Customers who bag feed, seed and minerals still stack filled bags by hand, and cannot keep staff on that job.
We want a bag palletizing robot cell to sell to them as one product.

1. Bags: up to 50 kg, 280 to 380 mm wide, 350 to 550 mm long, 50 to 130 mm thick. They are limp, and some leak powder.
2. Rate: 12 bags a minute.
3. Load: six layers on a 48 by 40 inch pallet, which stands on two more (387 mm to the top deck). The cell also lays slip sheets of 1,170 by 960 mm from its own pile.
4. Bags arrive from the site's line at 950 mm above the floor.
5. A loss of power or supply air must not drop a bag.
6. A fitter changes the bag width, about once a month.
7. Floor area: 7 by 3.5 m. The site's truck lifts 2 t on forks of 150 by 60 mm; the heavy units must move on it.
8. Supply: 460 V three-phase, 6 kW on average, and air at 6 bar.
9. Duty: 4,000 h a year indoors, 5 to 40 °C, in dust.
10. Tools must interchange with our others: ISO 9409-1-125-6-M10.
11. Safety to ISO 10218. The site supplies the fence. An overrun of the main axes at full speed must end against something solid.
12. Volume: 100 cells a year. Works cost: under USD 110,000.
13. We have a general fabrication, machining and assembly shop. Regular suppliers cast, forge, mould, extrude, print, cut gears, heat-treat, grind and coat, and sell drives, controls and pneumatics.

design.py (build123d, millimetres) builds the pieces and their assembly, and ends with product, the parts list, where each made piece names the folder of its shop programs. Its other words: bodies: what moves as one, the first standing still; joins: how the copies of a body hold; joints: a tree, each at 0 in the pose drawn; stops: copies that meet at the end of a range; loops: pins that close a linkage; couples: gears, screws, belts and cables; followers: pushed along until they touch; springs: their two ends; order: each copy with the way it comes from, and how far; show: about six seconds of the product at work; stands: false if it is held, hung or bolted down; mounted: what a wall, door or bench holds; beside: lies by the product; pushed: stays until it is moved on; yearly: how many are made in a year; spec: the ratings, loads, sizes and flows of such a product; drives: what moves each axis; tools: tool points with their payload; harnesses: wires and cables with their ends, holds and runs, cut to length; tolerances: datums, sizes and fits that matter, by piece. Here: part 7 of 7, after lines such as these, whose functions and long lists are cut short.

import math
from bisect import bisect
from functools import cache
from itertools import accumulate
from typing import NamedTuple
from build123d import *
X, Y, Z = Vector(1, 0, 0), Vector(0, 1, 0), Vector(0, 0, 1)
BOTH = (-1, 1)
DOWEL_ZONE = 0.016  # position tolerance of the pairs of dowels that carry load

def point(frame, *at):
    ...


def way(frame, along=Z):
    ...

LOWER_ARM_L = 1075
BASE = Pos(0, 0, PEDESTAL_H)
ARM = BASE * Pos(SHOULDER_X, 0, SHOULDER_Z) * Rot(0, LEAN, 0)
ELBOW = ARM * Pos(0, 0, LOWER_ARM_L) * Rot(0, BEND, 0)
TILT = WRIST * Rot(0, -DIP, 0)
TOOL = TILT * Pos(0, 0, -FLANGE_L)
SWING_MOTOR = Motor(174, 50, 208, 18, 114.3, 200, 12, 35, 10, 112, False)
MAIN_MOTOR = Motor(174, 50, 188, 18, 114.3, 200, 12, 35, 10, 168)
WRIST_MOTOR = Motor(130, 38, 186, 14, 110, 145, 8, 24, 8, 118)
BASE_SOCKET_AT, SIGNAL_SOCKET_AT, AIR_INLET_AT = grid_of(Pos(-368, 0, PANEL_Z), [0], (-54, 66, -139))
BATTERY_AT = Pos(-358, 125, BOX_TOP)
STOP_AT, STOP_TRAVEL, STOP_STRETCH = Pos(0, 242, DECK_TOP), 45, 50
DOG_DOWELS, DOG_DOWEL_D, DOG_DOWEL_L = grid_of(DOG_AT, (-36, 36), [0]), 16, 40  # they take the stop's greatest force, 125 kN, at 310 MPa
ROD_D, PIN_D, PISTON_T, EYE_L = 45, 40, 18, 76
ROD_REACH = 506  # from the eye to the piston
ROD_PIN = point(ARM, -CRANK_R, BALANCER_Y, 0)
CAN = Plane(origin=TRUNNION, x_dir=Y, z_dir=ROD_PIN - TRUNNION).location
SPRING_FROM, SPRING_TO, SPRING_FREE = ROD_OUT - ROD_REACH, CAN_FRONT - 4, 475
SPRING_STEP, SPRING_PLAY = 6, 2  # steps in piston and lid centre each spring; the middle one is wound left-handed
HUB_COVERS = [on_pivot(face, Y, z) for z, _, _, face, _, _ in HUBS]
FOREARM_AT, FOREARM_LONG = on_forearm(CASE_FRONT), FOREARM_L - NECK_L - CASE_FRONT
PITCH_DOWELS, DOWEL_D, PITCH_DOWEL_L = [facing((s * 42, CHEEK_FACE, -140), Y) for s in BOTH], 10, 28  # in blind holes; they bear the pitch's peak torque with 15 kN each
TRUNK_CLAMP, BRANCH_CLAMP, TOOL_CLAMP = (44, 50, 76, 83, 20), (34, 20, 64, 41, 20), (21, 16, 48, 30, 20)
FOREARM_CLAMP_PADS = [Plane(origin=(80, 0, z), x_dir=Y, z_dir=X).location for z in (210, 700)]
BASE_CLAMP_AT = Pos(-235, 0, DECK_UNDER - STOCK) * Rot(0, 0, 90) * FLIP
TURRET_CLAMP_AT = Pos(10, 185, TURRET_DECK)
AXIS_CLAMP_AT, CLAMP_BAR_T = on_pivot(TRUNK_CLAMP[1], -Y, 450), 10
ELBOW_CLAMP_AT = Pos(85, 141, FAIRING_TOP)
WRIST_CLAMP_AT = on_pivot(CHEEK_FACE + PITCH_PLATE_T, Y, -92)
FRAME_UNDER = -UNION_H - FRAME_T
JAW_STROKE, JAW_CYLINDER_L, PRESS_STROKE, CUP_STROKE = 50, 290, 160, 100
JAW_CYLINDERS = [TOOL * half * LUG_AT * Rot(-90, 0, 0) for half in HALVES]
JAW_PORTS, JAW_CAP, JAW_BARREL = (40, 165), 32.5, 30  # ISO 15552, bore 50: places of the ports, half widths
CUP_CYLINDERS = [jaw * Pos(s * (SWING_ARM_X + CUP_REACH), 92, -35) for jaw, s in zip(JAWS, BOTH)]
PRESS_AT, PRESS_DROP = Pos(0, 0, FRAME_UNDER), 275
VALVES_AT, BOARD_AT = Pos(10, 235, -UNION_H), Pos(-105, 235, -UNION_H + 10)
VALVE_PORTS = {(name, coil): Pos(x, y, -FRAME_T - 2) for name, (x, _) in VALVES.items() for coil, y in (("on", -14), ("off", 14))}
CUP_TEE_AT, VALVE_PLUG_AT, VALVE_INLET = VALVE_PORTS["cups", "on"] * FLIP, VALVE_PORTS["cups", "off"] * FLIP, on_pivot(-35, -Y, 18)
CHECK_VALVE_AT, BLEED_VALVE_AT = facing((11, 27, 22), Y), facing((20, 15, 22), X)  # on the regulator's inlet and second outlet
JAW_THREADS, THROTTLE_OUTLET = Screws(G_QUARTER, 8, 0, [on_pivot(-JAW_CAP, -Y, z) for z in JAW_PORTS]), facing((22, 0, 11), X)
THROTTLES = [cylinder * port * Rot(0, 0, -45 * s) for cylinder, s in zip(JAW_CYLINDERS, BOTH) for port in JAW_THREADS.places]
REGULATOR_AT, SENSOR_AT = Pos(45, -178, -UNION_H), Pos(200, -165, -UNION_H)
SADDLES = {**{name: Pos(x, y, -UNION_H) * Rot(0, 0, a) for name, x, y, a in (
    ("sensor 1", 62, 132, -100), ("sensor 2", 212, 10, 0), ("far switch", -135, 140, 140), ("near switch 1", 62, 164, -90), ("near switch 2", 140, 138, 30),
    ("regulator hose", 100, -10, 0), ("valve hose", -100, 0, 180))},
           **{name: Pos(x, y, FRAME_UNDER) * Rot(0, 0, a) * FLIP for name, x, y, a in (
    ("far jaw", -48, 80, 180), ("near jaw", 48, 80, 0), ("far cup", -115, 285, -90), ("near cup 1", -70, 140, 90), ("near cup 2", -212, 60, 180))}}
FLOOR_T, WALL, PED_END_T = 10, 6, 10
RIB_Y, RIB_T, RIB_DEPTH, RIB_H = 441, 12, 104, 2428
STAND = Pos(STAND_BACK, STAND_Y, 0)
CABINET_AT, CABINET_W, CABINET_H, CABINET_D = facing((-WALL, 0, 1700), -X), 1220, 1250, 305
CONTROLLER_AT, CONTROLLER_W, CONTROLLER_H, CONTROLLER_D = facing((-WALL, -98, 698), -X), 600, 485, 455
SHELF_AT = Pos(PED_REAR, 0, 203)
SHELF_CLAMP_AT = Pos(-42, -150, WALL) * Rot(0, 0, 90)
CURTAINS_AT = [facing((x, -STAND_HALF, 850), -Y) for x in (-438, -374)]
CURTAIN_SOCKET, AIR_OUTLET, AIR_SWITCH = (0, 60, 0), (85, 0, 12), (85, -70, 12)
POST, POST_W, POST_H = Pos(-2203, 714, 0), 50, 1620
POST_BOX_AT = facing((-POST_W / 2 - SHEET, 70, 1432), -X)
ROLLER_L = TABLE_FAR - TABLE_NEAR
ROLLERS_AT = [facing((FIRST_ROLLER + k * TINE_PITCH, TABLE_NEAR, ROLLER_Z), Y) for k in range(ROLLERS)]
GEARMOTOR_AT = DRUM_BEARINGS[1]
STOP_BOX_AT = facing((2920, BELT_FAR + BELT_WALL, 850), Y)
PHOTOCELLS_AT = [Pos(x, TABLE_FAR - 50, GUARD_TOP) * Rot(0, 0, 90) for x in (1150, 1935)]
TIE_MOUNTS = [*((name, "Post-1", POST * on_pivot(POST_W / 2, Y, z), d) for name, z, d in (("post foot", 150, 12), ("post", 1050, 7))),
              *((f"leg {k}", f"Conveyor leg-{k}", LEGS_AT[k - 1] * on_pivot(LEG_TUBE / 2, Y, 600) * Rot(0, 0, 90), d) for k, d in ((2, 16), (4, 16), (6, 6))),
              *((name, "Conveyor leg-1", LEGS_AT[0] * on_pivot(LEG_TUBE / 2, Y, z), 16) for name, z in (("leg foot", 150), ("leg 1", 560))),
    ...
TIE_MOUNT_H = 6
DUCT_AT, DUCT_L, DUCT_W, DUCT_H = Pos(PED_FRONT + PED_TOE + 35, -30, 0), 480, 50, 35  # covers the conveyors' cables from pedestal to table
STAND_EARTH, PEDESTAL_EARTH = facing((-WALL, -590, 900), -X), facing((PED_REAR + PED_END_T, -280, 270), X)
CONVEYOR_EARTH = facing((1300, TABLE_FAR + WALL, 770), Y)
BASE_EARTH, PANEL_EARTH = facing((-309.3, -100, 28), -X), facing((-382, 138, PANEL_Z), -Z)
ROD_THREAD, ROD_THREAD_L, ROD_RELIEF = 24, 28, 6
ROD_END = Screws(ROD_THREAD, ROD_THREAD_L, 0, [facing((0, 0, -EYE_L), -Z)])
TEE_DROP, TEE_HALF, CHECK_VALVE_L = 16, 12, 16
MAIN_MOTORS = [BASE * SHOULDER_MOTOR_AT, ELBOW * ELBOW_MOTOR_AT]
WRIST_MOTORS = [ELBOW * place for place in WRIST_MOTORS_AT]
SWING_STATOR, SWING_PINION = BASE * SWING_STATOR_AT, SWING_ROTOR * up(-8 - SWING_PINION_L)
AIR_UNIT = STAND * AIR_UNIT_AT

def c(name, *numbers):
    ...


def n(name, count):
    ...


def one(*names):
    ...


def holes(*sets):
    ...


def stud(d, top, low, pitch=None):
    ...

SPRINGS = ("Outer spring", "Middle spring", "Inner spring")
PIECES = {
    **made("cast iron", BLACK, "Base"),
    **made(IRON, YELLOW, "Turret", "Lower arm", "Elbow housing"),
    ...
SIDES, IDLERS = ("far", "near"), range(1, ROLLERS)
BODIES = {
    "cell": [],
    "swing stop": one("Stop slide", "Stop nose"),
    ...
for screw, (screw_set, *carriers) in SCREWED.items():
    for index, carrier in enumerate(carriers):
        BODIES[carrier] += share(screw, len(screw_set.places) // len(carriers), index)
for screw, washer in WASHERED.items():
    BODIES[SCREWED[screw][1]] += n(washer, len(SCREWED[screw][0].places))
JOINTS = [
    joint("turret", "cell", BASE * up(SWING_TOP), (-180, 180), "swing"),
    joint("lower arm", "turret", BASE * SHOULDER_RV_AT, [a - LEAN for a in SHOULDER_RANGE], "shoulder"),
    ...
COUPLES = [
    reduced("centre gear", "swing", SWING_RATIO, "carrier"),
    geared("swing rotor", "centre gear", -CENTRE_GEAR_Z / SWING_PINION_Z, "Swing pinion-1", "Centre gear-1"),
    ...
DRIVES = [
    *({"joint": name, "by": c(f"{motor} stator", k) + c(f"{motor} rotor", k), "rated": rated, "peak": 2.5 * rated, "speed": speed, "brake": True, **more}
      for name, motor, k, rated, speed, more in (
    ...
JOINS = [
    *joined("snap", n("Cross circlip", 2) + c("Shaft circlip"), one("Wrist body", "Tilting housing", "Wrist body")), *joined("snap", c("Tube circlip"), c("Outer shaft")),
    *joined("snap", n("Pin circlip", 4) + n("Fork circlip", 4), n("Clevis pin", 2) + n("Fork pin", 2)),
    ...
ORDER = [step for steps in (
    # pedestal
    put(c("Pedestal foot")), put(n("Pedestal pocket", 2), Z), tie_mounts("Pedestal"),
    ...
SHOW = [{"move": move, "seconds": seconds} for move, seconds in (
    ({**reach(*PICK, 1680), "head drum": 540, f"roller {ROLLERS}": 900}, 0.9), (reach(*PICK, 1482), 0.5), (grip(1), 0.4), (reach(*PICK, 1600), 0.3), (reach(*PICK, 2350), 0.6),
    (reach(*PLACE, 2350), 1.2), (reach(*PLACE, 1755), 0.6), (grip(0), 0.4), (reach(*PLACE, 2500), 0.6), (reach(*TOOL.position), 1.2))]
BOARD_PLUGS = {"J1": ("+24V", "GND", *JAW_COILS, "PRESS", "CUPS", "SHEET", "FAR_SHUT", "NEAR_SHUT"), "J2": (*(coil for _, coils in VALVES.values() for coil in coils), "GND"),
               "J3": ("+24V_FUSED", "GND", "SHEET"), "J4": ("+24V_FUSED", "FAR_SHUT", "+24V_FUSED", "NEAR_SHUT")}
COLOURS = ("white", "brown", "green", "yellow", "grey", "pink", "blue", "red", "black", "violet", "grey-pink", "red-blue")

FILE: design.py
POWER_PINS = (1, 2, 6, 3, 4, 5)  # of an M23 motor socket: U, V, W, earth (the contact that leads, and is joined to the shell), brake plus and minus
SENSOR_PINS = (1, 3, 4, 2)  # of an M8 or M12 sensor socket, IEC 60947-5-2: +24 V, 0 V, first and second output
AXIS_MOTORS = [("Swing motor stator-1", SWING_STATOR, SWING_MOTOR, 4, 16),  # each with its cores in mm2, and the amps of its drive's rated torque
               ("Arm motor stator-1", MAIN_MOTORS[0], MAIN_MOTOR, 4, 15), ("Arm motor stator-2", MAIN_MOTORS[1], MAIN_MOTOR, 2.5, 11.5),
               *((f"Wrist motor stator-{k}", at, WRIST_MOTOR, 1.5, 5) for k, at in enumerate(WRIST_MOTORS, 1))]


def end(copy, by, frame, at=(0, 0, 0), out=Z, **more):
    return {"on": copy, "by": by, "at": point(frame, at), "out": way(frame, out), **more}


def clamped(copy, frame, size):
    return {"by": copy, "after": copy, "at": point(frame, 0, 0, size[1]), "along": way(frame, Y)}


def fork(frame, at, along, **more):
    return {"at": point(frame, at), "along": way(frame, Vector(along).normalized()), **more}


def run(start, length, finish, frame=None, *points):
    return [start, length, *(point(frame, at) for at in points), finish]


def hose(start, finish, d=6):
    return {"kind": f"PU hose {d}x{d * 2 // 3}", "d": d, "from": start, "to": finish}


def cable(kind, start, finish, cores, first=1, pins=None):
    """Each core is (net, colour, amps); they take the pins from first at the start, and at the finish those of a standard socket, or else from 1."""
    return {"kind": f"{len(cores)}x{kind}", "from": start, "to": finish,
            "cores": [[net, str(first + k), str(pins[k] if pins else k + 1), *rest] for k, (net, *rest) in enumerate(cores)]}


def signals(*nets, amps=0.3):
    return [(net, colour, amps) for net, colour in zip(nets, COLOURS)]


def channels(*names):
    """Two contacts of each safety signal, there and back."""
    return [f"{name}_{channel}{side}" for name in names for channel in "AB" for side in (1, 2)]


def phases(name, amps):
    return [*((f"{phase}{name}", colour, amps) for phase, colour in zip("UVW", ("brown", "black", "grey"))), ("PE", "green-yellow", 0)]


def earth_wire(start, size, ring="earth"):
    return ["PE", start, f"{ring}.1", f"{size} mm2 green-yellow", 0]


def earth_ring(k, place, out, **more):
    return end(f"Earth screw-{k}", "ring M6", place, out=out, row=way(place), **more)


def line(name, start, finish, length, conductor, frame=Pos(), *points, **more):
    """A harness of one cable or hose from end a to end b."""
    return {"name": name, "ends": {"a": start, "b": finish}, "runs": [run("a", length, "b", frame, *points)], "cables": [conductor], **more}


def motor_cable(k, kind, start, finish, through=False):
    """Phases and earth take the axis's own module of the power socket, the brake pair two pins of the last module. A cable that runs through keeps these pins at both ends."""
    *_, size, amps = AXIS_MOTORS[k - 1]
    cores = [*phases(k, amps), (f"BRAKE{k}+", "red 0.75 mm2", 0.4), (f"BRAKE{k}-", "blue 0.75 mm2", 0.4)]
    pins = [*range(4 * k - 3, 4 * k + 1), 2 * k + 19, 2 * k + 20]
    return {"kind": f"6x{size} screened {kind}", "d": SERVO_CABLE_D[size], "from": start, "to": finish,
            "cores": [[net, str(pin), str(pin if through else own), *rest] for own, pin, (net, *rest) in zip(POWER_PINS, pins, cores)]}


def encoder_cores(k):
    """Net, colour, mm2 and amps."""
    return [("+5V", "white", 0.5, 0.3), ("0V", "brown", 0.5, 0.3), (f"DATA{k}+", "green", 0.25, 0.05), (f"DATA{k}-", "yellow", 0.25, 0.05), *BATTERY_CORES]


def sized(cores):
    return [(net, f"{colour} {size} mm2", amps) for net, colour, size, amps in cores]


def tails(cores, first, socket_pin=0):
    """The cores beyond their jacket's end: each goes on to its pin of the signal socket, or to its splice."""
    return [[net, f"jackets.{first + k}", f"{SPLICES[net]}.1" if net in SPLICES else f"signals.{socket_pin + k}", f"{size} mm2 {colour}", amps]
            for k, (net, colour, size, amps) in enumerate(cores)]


AXES, SERVO_CABLE_D = range(1, len(AXIS_MOTORS) + 1), {4: 13, 2.5: 11, 1.5: 9.5}
BATTERY_CORES, SPLICES = [("BATTERY+", "grey", 0.25, 0.01), ("BATTERY-", "pink", 0.25, 0.01)], {"BATTERY+": "plus splice", "BATTERY-": "minus splice"}
TOOL_CORES = [(net, colour, 0.25, amps) for net, colour, amps in signals(*BOARD_PLUGS["J1"])]
ARM_HARNESS = {
    "name": "Arm", "after": "Wrist motor screw-1",
    "ends": {"base": end("Connector panel-1", "heavy-duty 30", BASE * BASE_SOCKET_AT, (0, 0, 6), drawn="Base socket-1", amps=40),
             "signals": end("Connector panel-1", "heavy-duty 42", BASE * SIGNAL_SOCKET_AT, (0, 0, 6), drawn="Signal socket-1", amps=10),
             "air": end("Air inlet-1", "fitting", BASE * AIR_INLET_AT, (0, 0, 14)),
             "battery": end("Battery box-1", "JST XH 2", BASE * BATTERY_AT, (-18, -67, -58), -Y, row=X),
             "jackets": fork(BASE, (-335, 50, 122), (0.85, -0.5, 0.1), by="strip"),
             **{name: fork(BASE, (-385, y, 122), X, by="splice") for name, y in zip(SPLICES.values(), (58, 70))},
             **{f"{what} {k}": end(copy, by, at * mouth, keyed=f"by its length and label J{k}") for k, (copy, at, motor, *_) in enumerate(AXIS_MOTORS, 1)
                for what, by, mouth in zip(("motor", "encoder"), ("M23 6", "M12 8"), motor.sockets)},
             "tool": end("Rotary union stator-1", "M12 12", TOOL, (18, 94, -20), X, exit=Z, after="Union screw-1"),
             "tool air": end("Rotary union stator-1", "fitting", TOOL, (-18, 90, -20), -X, after="Union screw-1")},
    "holds": {"foot": clamped("Trunk liner-1", BASE * BASE_CLAMP_AT, TRUNK_CLAMP), "turret": clamped("Trunk liner-2", BASE * TURRET_CLAMP_AT, TRUNK_CLAMP),
              "axis": clamped("Trunk liner-4", AXIS_CLAMP_AT, TRUNK_CLAMP),
              "deck": fork(BASE, (145, 185, 398), -Y), "swing": fork(BASE, (45, 95, 540), (-0.5, -0.3, 0.8)), "shoulder": fork(BASE, (245, -84, 486), (0.7, -0.1, 0.7)),
              "hub": {"by": "Cable gland-1", "after": "Cable gland-1", **fork(ARM * HUB_COVERS[0], (0, 0, 5), Z)},
              "elbow": clamped("Branch liner-1", ELBOW * ELBOW_CLAMP_AT, BRANCH_CLAMP), "case": fork(ELBOW, (98, 25, 196), (0, -1, -0.3)),
              **{f"forearm {k}": clamped(f"Tool liner-{k}", ELBOW * FOREARM_AT * pad, TOOL_CLAMP) for k, pad in enumerate(FOREARM_CLAMP_PADS, 1)},
              "wrist": clamped("Tool liner-3", TILT * WRIST_CLAMP_AT, TOOL_CLAMP)},
    "runs": [run("base", 195, "foot"), run("signals", 88, "jackets"), run("jackets", 120, "foot"), *(run(name, 55, "jackets") for name in SPLICES.values()), run("air", 250, "foot"),
             run("battery", 335, "foot", BASE, (-372, 10, 147), (-330, -38, 142), (-240, -58, 130), (-195, -28, 124)),  # its slack lets the box be lifted out
             {"via": run("foot", 1310, "axis", Pos(), (-140, 10, 1160), (-130, 60, 1000), (-170, 170, 560), (-160, 160, 390), (-85, 85, 305), (-10, 10, 370)), "cover": "braid"},
             {"via": run("axis", 1265, "turret", BASE, (0, 0, -300), (0, 0, 170), (0, 0, 360), (5, 70, 435)), "cover": "braid"},
             {"via": run("turret", 235, "deck", BASE, (28, 242, 412), (78, 264, 406), (128, 240, 400)), "cover": "ties"},
             run("deck", 220, "swing", BASE, (118, 120, 440)), run("swing", 121, "motor 1"), run("swing", 180, "encoder 1"),
             run("deck", 340, "shoulder", BASE, (165, 130, 405), (200, 75, 420), (196, -30, 436)), run("shoulder", 155, "motor 2"), run("shoulder", 150, "encoder 2"),
             {"via": run("turret", 700, "hub", BASE, (30, 340, 435), (160, 450, 540), (295, 385, 655)), "cover": "braid"},
             {"via": run("hub", 1710, "elbow", ARM, (0, 215, 60), (20, 175, 430), (20, 225, 750), (0, 258, 1010), (0, 322, LOWER_ARM_L),
                         (60, 405, 1105), (170, 385, 1170), (208, 270, 1187)), "cover": "braid"},
             run("elbow", 119, "motor 5"), run("elbow", 108, "encoder 5"), run("elbow", 123, "case"), run("case", 145, "motor 4"), run("case", 130, "encoder 4"),
             run("case", 195, "motor 3"), run("case", 195, "encoder 3", ELBOW, (30, -30, 135)),
             run("case", 590, "forearm 1", ELBOW, (100, -20, 135), (145, -15, 72), (260, 0, 70), (370, 90, 180)),
             run("forearm 1", 505, "forearm 2"),
             {"via": run("forearm 2", 485, "wrist", TILT, (-200, 125, 120), (-70, 165, 110), (0, 160, 10)), "cover": "braid"},
             run("wrist", 190, "tool", TILT, (30, 155, -140), (62, 135, -165), (50, 100, -190)), run("wrist", 215, "tool air", TILT, (-30, 145, -170), (-60, 110, -215))],
    "wires": [*(wire for k in AXES for wire in tails(encoder_cores(k), 6 * k - 5, 4 * k - 3)), *tails(TOOL_CORES, 31, 21), *tails(BATTERY_CORES, 40)],
    "cables": [*(motor_cable(k, "robot cable", "base", f"motor {k}") for k in AXES),
               *({**cable("0.25 screened robot cable", "jackets", f"encoder {k}", sized(encoder_cores(k)), 6 * k - 5), "d": 6.5} for k in AXES),
               cable("0.25 screened robot cable", "jackets", "tool", sized(TOOL_CORES), 31), cable("0.25 cable", "jackets", "battery", sized(BATTERY_CORES), 40),
               hose("air", "tool air", 8)],
}


def on_board(ref):
    return {"board": "Tool board-1", "ref": ref}


def tied(name, ends, conductors, *ways, closed=None, **more):
    """A harness on the gripper. Each way lists ends and saddles in turn, with the length and the points between them; closed is a later step for its ties."""
    holds = {saddle: {"tie": f"Saddle-{k}", **fork(TOOL * place, (0, 0, TIE_MOUNT_H + conductors[0].get("d", 4) / 2), Y), **({"after": closed} if closed else {})}
             for k, (saddle, place) in enumerate(SADDLES.items(), 1) if any(saddle in stops for stops in ways)}
    return {"name": name, "ends": ends, "holds": holds, "cables": conductors, **more,
            "runs": [[point(TOOL, stop) if isinstance(stop, tuple) else stop for stop in stops] for stops in ways]}


def tied_hose(name, start, finish, *stops, **more):
    return tied(name, {"a": start, "b": finish}, [hose("a", "b")], ["a", *stops, "b"], **more)


def valve_hose(name, port, finish, *stops):
    return tied_hose(name, end("Valve terminal-1", "fitting", TOOL * VALVES_AT * VALVE_PORTS[port], out=-Z), finish, *stops, after="Clevis pin-2")


def cup_hose(k, *stops):
    """Both cups hang on one outlet, by a tee."""
    return tied_hose(f"{SIDES[k].title()} cup", end("Cup tee-1", "fitting", TOOL * VALVES_AT * CUP_TEE_AT, (0, BOTH[k] * TEE_HALF, TEE_DROP), BOTH[k] * Y),
                     end(f"Cup cylinder-{k + 1}", "fitting", CUP_CYLINDERS[k], (0, 0, 22), after=f"Strip screw-{2 * k + 1}"), *stops, after="Cup tee-1")


GRIPPER_HARNESSES = [
    *(tied(name, {"a": on_board(ref), "b": finish}, [cable("0.14 cable", "a", "b", signals(*BOARD_PLUGS[ref]), pins=pins)], ["a", *stops, "b"], after="Tool screw-1") for name, ref, finish, pins, stops in (
        ("Union lead", "J1", end("Rotary union rotor-1", "M12 12", TOOL, (-12, 86, -47), Y), None, [180, (-75, 210, -8), (-40, 194, -36), (-18, 165, -47)]),
        ("Valve lead", "J2", end("Valve terminal-1", "lead", TOOL * VALVES_AT, (-46, -10, 48), -X), None, [105, (-85, 240, -5)]),
        ("Sensor lead", "J3", end("Sheet sensor-1", "M8 4", TOOL * SENSOR_AT, (14, 27, 24), Y), SENSOR_PINS,
         [245, (-100, 195, -10), (-40, 180, -36), (10, 150, -36), "sensor 1", 210, (150, 85, -52), "sensor 2", 125]))),
    tied("Jaw switches", {"board": on_board("J4"), **{side: end(f"Jaw cylinder-{k + 1}", "lead", JAW_CYLINDERS[k], (-10, -JAW_BARREL, 125), -Y) for k, side in enumerate(SIDES)}},
         [cable("0.14 cable", "board", side, signals(*BOARD_PLUGS["J4"][2 * k:2 * k + 2], amps=0.02), 2 * k + 1) for k, side in enumerate(SIDES)],
         ["board", 250, (-115, 230, 0), (-60, 185, -40), (-85, 160, -55), "far switch", 180, (-158, 95, -62), (-145, 45, -92), "far"],
         ["board", 275, (-115, 230, 0), (-40, 188, -35), (15, 166, -38), "near switch 1", 90, "near switch 2", 200, (158, 95, -66), (145, 25, -92), "near"], after="Tool screw-1"),
    tied_hose("Regulator hose", end("Rotary union rotor-1", "fitting", TOOL, (24, 79, -47), X), end("Check valve-1", "fitting", TOOL * REGULATOR_AT * CHECK_VALVE_AT, (0, 0, CHECK_VALVE_L), after="Tool screw-1"),
              145, (85, 55, -52), "regulator hose", 140, after="Union screw-1", closed="Tool screw-1"),
    tied_hose("Valve hose", end("Regulator-1", "fitting", TOOL * REGULATOR_AT, (-20, 15, 14), -X), end("Valve terminal-1", "fitting", TOOL * VALVES_AT * VALVE_INLET),
              235, (-70, -100, -58), "valve hose", 270, (-60, 105, -61), (-12, 115, -61), (10, 150, -50), after="Check valve-1"),
    *(valve_hose(f"{SIDES[k // 2].title()} jaw {('shut', 'open')[k % 2]}", (f"{SIDES[k // 2]} jaw", ("on", "off")[k % 2]),
                 end(f"Throttle-{k + 1}", "fitting", THROTTLES[k] * THROTTLE_OUTLET), *stops)
      for k, stops in enumerate(([175, (-35, 180, -115), "far jaw", 160], [235, (-40, 210, -135), (-55, 130, -120)],
                                 [175, (52, 185, -118)], [230, (40, 205, -140), (42, 140, -105), "near jaw", 145]))),
    valve_hose("Press down", ("press", "on"), end("Press cylinder-1", "fitting", TOOL * PRESS_AT, (0, 92, -32), Y), 155, (0, 190, -112)),
    valve_hose("Press up", ("press", "off"), end("Press cylinder-1", "fitting", TOOL * PRESS_AT, (0, 92, -208), Y), 270, (0, 225, -140), (0, 150, -245)),  # inside the jaw's shaft
    cup_hose(0, 180, (10, 275, -97), (-30, 285, -92), "far cup", 275, (-185, 288, -135), (-240, 290, -172), (-275, 270, -150)),
    cup_hose(1, 145, (5, 155, -92), "near cup 1", 195, (-170, 128, -90), "near cup 2", 420, (-215, 0, -125), (-240, -60, -160), (-275, -170, -140)),
]


def signal_cable(first):
    """Carries the pins of the base's signal socket to the controller's terminals from first on."""
    cores = [core for k in AXES for core in encoder_cores(k) if core not in BATTERY_CORES] + TOOL_CORES
    return {**cable("0.25 screened cable", "controller", "signals", sized(cores), first), "d": 12.5}


FLOOR = Pos()
ROBOT_CABLES = {
    "name": "Robot cables", "after": "Air unit-1",
    "ends": {"controller": end("Controller-1", "lead", STAND * CONTROLLER_AT, (-160, CONTROLLER_H / 2, 190), Y),
             "base": end("Base socket-1", "heavy-duty 30", BASE * BASE_SOCKET_AT, (0, 0, -12), -Z, row=Y, amps=40),
             "signals": end("Signal socket-1", "heavy-duty 42", BASE * SIGNAL_SOCKET_AT, (0, 0, -12), -Z, row=Y, amps=10),
             "supply": end("Air unit-1", "fitting", AIR_UNIT, AIR_OUTLET, -Z), "air": end("Air inlet-1", "fitting", BASE * AIR_INLET_AT, (0, 0, -14), -Z),
             "earth": earth_ring(2, PEDESTAL_EARTH, X), "base earth": earth_ring(4, BASE * BASE_EARTH, X),
             "panel earth": earth_ring(5, BASE * PANEL_EARTH, X, after="Cable grommet-1")},  # this ring goes on before the base's cover
    "holds": {"shelf": clamped("Trunk liner-3", SHELF_AT * SHELF_CLAMP_AT, TRUNK_CLAMP), "riser": fork(FLOOR, (-360, -54, 780), Z)},
    "runs": [{"via": run("controller", 1015, "shelf", STAND, (0, -250, 255)), "cover": "braid"},
             run("supply", 1535, "shelf", STAND, (-60, -540, 760), (-70, -420, 380), (0, -330, 250), (400, -250, 250)),
             {"via": run("shelf", 680, "riser", FLOOR, (-370, -140, 290), (-320, -90, 500)), "cover": "ties"},
             {"via": run("riser", 298, "base"), "cover": "ties"}, run("riser", 330, "signals"), run("riser", 369, "air"),
             run("riser", 400, "base earth", BASE, (-332, -25, -20)), run("riser", 450, "panel earth", BASE, (-338, 125, -20)),
             run("shelf", 200, "earth", FLOOR, (-425, -190, 265))],
    "wires": [earth_wire("controller.73", 6), earth_wire("controller.74", 6, "base earth"), earth_wire("controller.75", 2.5, "panel earth")],
    "cables": [*(motor_cable(k, "cable", "controller", "base", through=True) for k in AXES), signal_cable(31), hose("supply", "air", 8)],
}
FIELD_HARNESS = {
    "name": "Cell", "after": "Bridge-1",
    "ends": {"cabinet": end("Cabinet-1", "heavy-duty 46", STAND * CABINET_AT, (-500, CABINET_H / 2, 150), Y, row=X),
             **{f"curtain {k}": end(f"Light curtain-{k}", "M12 4", STAND * place, CURTAIN_SOCKET, -Z, keyed="by label") for k, place in enumerate(CURTAINS_AT, 1)},
             **{f"photocell {k}": end(f"Photocell-{k}", "M8 4", place, (13, 0, 26), X) for k, place in enumerate(PHOTOCELLS_AT, 1)},
             "operator": end("Operator box-1", "M12 8", POST * POST_BOX_AT, (-30, 130, 25), Y),
             "infeed stop": end("Stop box-1", "M12 4", STOP_BOX_AT, (-34, 0, 28), -X), "air switch": end("Air unit-1", "M8 4", AIR_UNIT, AIR_SWITCH, -Z),
             "gear motor": end("Gearmotor-1", "M23 6", GEARMOTOR_AT, (45, -185, 155)), "roller": end("Motor roller axle-1", "lead", ROLLERS_AT[-1], (0, 8.5, ROLLER_L - 8), Y),
             "earth": earth_ring(3, CONVEYOR_EARTH, Y)},
    "holds": {"stand": fork(STAND, (-150, -500, 760), -Z), "duct in": fork(DUCT_AT, (-5, 0, 20), X), "duct out": fork(DUCT_AT, (DUCT_L + 5, 0, 20), X),
              **{name: {"tie": f"Tie mount-{k}", **fork(place, (0, 0, TIE_MOUNT_H + d / 2), Y)} for k, (name, _, place, d) in enumerate(TIE_MOUNTS, 1)}},
    "runs": [{"via": run("cabinet", 265, "stand"), "cover": "ties"},
             run("stand", 520, "curtain 1", STAND, (-260, -500, 690), (-420, -520, 820)), run("stand", 450, "curtain 2", STAND, (-240, -510, 700), (-360, -530, 820)),
             run("stand", 410, "drop"),
             *({"via": via, "cover": "grey conduit 9"} for via in (  # of flexible steel
                 run("drop", 700, "skirting 1", STAND, (-20, -500, 190)), run("skirting 1", 532, "skirting 2"), run("skirting 2", 545, "stand plate", STAND, (-110, 560, 120)),
                 run("stand plate", 459, "post plate"), run("post plate", 185, "post foot"))),
             run("post foot", 902, "post"), run("post", 230, "operator"),
             *({"via": via, "cover": "ties"} for via in (
                 run("stand", 400, "wall"), run("shelf", 645, "pocket", FLOOR, (-455, -198, 230)),
                 run("pocket", 665, "duct in", FLOOR, (330, -50, 220), (420, -35, 238), (475, -30, 150)), run("duct out", 188, "leg foot"),
                 run("leg foot", 412, "leg 1"), run("leg 1", 540, "beam", FLOOR, (1130, 0, 710)), run("beam", 570, "leg 2", FLOOR, (1050, 600, 670), (1020, 730, 610)))),
             {"via": run("duct in", DUCT_L + 11, "duct out"), "in": "Floor duct-1"},
             {"via": run("wall", 975, "shelf", FLOOR, (-1255, -345, 275), (-1184, -260, 240), (-800, -230, 228)), "cover": "conduit 20"},
             run("leg 2", 555, "photocell 1", FLOOR, (1220, 800, 720), (1160, 830, 960)), {"via": run("leg 2", 820, "leg 4"), "cover": "ties"},
             run("leg 4", 555, "photocell 2", FLOOR, (2010, 800, 720), (1945, 830, 960)), run("leg 4", 660, "gear motor", FLOOR, (2080, 830, 720), (2090, 870, 980)),
             run("leg 4", 390, "roller", FLOOR, (2010, 765, 700), (1985, 755, 830)), run("leg 2", 265, "earth", FLOOR, (1260, 790, 650)),
             run("leg 4", 685, "leg 6"), run("leg 6", 455, "infeed stop", FLOOR, (2700, 570, 640), (2805, 580, 760)), run("stand", 340, "air switch", STAND, (-100, -510, 700), (-55, -540, 800))],
    "wires": [earth_wire("cabinet.27", 2.5)],
    "cables": [cable("1.5 cable", "cabinet", "gear motor", phases("B", 1), pins=POWER_PINS), cable("0.75 cable", "cabinet", "roller", signals("ROLLER+", "ROLLER-", amps=2.5), 5),
               *(cable("0.25 cable", "cabinet", f"photocell {k}", signals("CELL+24V", "CELL_0V", f"BAG{k}", amps=0.05), 4 + 3 * k, SENSOR_PINS) for k in (1, 2)),
               *(cable("0.25 cable", "cabinet", f"curtain {k}", signals("CELL+24V", "CELL_0V", f"SAFE{k}A", f"SAFE{k}B"), 9 + 4 * k, SENSOR_PINS) for k in (1, 2)),
               cable("0.25 cable", "cabinet", "operator", signals("CELL+24V", "CELL_0V", *channels("STOP"), "START", "RESET"), 35),
               cable("0.25 cable", "cabinet", "air switch", signals("CELL+24V", "CELL_0V", "AIR_OK", amps=0.05), 28, SENSOR_PINS),
               cable("0.25 cable", "cabinet", "infeed stop", signals(*channels("INFEED_STOP")), 31)],
}


def mains(name, x, side, depth, finish, length, net):
    """A three-phase line at the cabinet's roof (side -1) or floor (side 1)."""
    return line(name, end("Cabinet-1", "lead", STAND * CABINET_AT, (x, side * CABINET_H / 2, depth), side * Y), finish, length,
                cable("4 mains cable 600 V", "a", "b", phases(net, 16)), after="Air unit-1")


MAINS = [mains("Plant feed", 200, -1, 110, {"by": "open", "at": point(STAND, -WALL - 110, 200, RIB_H), "out": -Z}, 104, "_PLANT"),
         mains("Controller feed", -360, 1, 60, end("Controller-1", "lead", STAND * CONTROLLER_AT, (-262, -CONTROLLER_H / 2, 60), -Y), 139, "_ROBOT")]
CONTROLLER_LINKS = [line(name, end("Cabinet-1", "lead", STAND * CABINET_AT, (x + CONTROLLER_AT.position.Y, CABINET_H / 2, 60), Y),
                         end("Controller-1", "lead", STAND * CONTROLLER_AT, (x, -CONTROLLER_H / 2, 60), -Y), 139, cable("0.5 cable", "a", "b", signals(*nets)), after="Air unit-1")
                    for name, x, nets in (("Safety link", -200, channels("CELL_STOP", "FENCE", "ROBOT_STOP")),
                                          ("Signal link", -160, ("CELL+24V", "CELL_0V", "CYCLE_START", "FAULT_RESET", "BAG_READY", "AIR_READY", "HOLD_ROLLERS", "ROBOT_READY")))]
STAND_BOND = {"name": "Stand earth", "after": "Air unit-1", "runs": [run("cabinet", 175, "earth")], "wires": [earth_wire("cabinet.1", 6)],
              "ends": {"cabinet": end("Cabinet-1", "lead", STAND * CABINET_AT, (-590, CABINET_H / 2, 25), Y), "earth": earth_ring(1, STAND * STAND_EARTH, -Y)}}
HARNESSES = [ARM_HARNESS, *GRIPPER_HARNESSES, ROBOT_CABLES, FIELD_HARNESS, *MAINS, *CONTROLLER_LINKS, STAND_BOND]


def plain(value):
    """The same data in lists and numbers."""
    if isinstance(value, dict):
        return {key: plain(each) for key, each in value.items()}
    if isinstance(value, (list, tuple, Vector)):
        return [plain(each) for each in value]
    return round(value, 6) if isinstance(value, float) else value


PIECES["Balancer rod"]["threads"] = stud(ROD_THREAD, ROD_REACH - EYE_L + ROD_THREAD_L, ROD_REACH - EYE_L + 6)
PIECES["Rod eye"]["threads"] = holes(ROD_END)
product = plain({
    "name": "Bag palletizing robot cell",
    "yearly": 100,
    "pieces": PIECES, "bodies": BODIES, "joins": JOINS, "joints": JOINTS, "couples": COUPLES, "drives": DRIVES,
    "loops": [{"between": ["balancer rod", "lower arm"], "at": ROD_PIN, "axis": Y},
              *({"between": [f"{side} piston", f"{side} jaw"], "at": point(place, 0, 0, JAW_CYLINDER_L), "axis": X} for side, place in zip(SIDES, JAW_CYLINDERS))],
    "stops": [{"joint": drive["joint"], "at": end, "between": drive["by"]} for drive in DRIVES for slide in JOINTS
              if slide["name"] == drive["joint"] and slide["type"] == "slide" for end in slide["range"]]
    + [{"joint": "swing stop", "at": -s * STOP_TRAVEL, "between": ["Stop slide-1", pin]} for s, pin in zip(BOTH, n("Stop pin", 2))],
    "followers": [{"joint": "swing stop", "between": one("Stop nose", "Stop dog"), "pushed": True}],
    "springs": [{"copy": copy, "from": ["balancer rod", point(CAN, 0, 0, SPRING_FROM + k * SPRING_STEP)], "to": ["balancer", point(CAN, 0, 0, SPRING_TO + k * SPRING_STEP)]}
                for k, copy in enumerate(one(*SPRINGS))],
    "tools": [{"on": "Gripper plate-1", "at": point(TOOL, 0, 0, -470), "payload_kg": 50}],  # a bag; with the gripper, the arm's 100 kg
    "tolerances": {name: {"features": [{"at": point(place, 0, 0, z), "position": DOWEL_ZONE} for place in places]}
                   for places, *names in ((DOG_DOWELS, "Turret", "Stop dog"), (PITCH_DOWELS, "Tilting housing", "Pitch plate")) for name, z in zip(names, (-4, 4))},
    "order": ORDER, "show": SHOW, "harnesses": HARNESSES,
    # Mass: arm 1150 kg; gripper 50, steelwork 1200, cabinets 250 and conveyors 150 are estimates
    "spec": {"grams": 2800000, "volts": 460, "watts": 6000, "mates": [["Tool flange-1", "PCD 125"]],
             "loads": [{"on": "Gripper plate-1", "newtons": 500, "way": -Z, "at": point(TOOL, 0, 0, FRAME_UNDER)}]},
    "stands": False, "beside": c("Pallet"),  # the load stands loose on the floor
    "mounted": one("Pedestal foot", "Stand foot", "Post foot", "Pallet stop", "Floor duct") + n("Rack foot", 4) + n("Conveyor foot", 6),
})
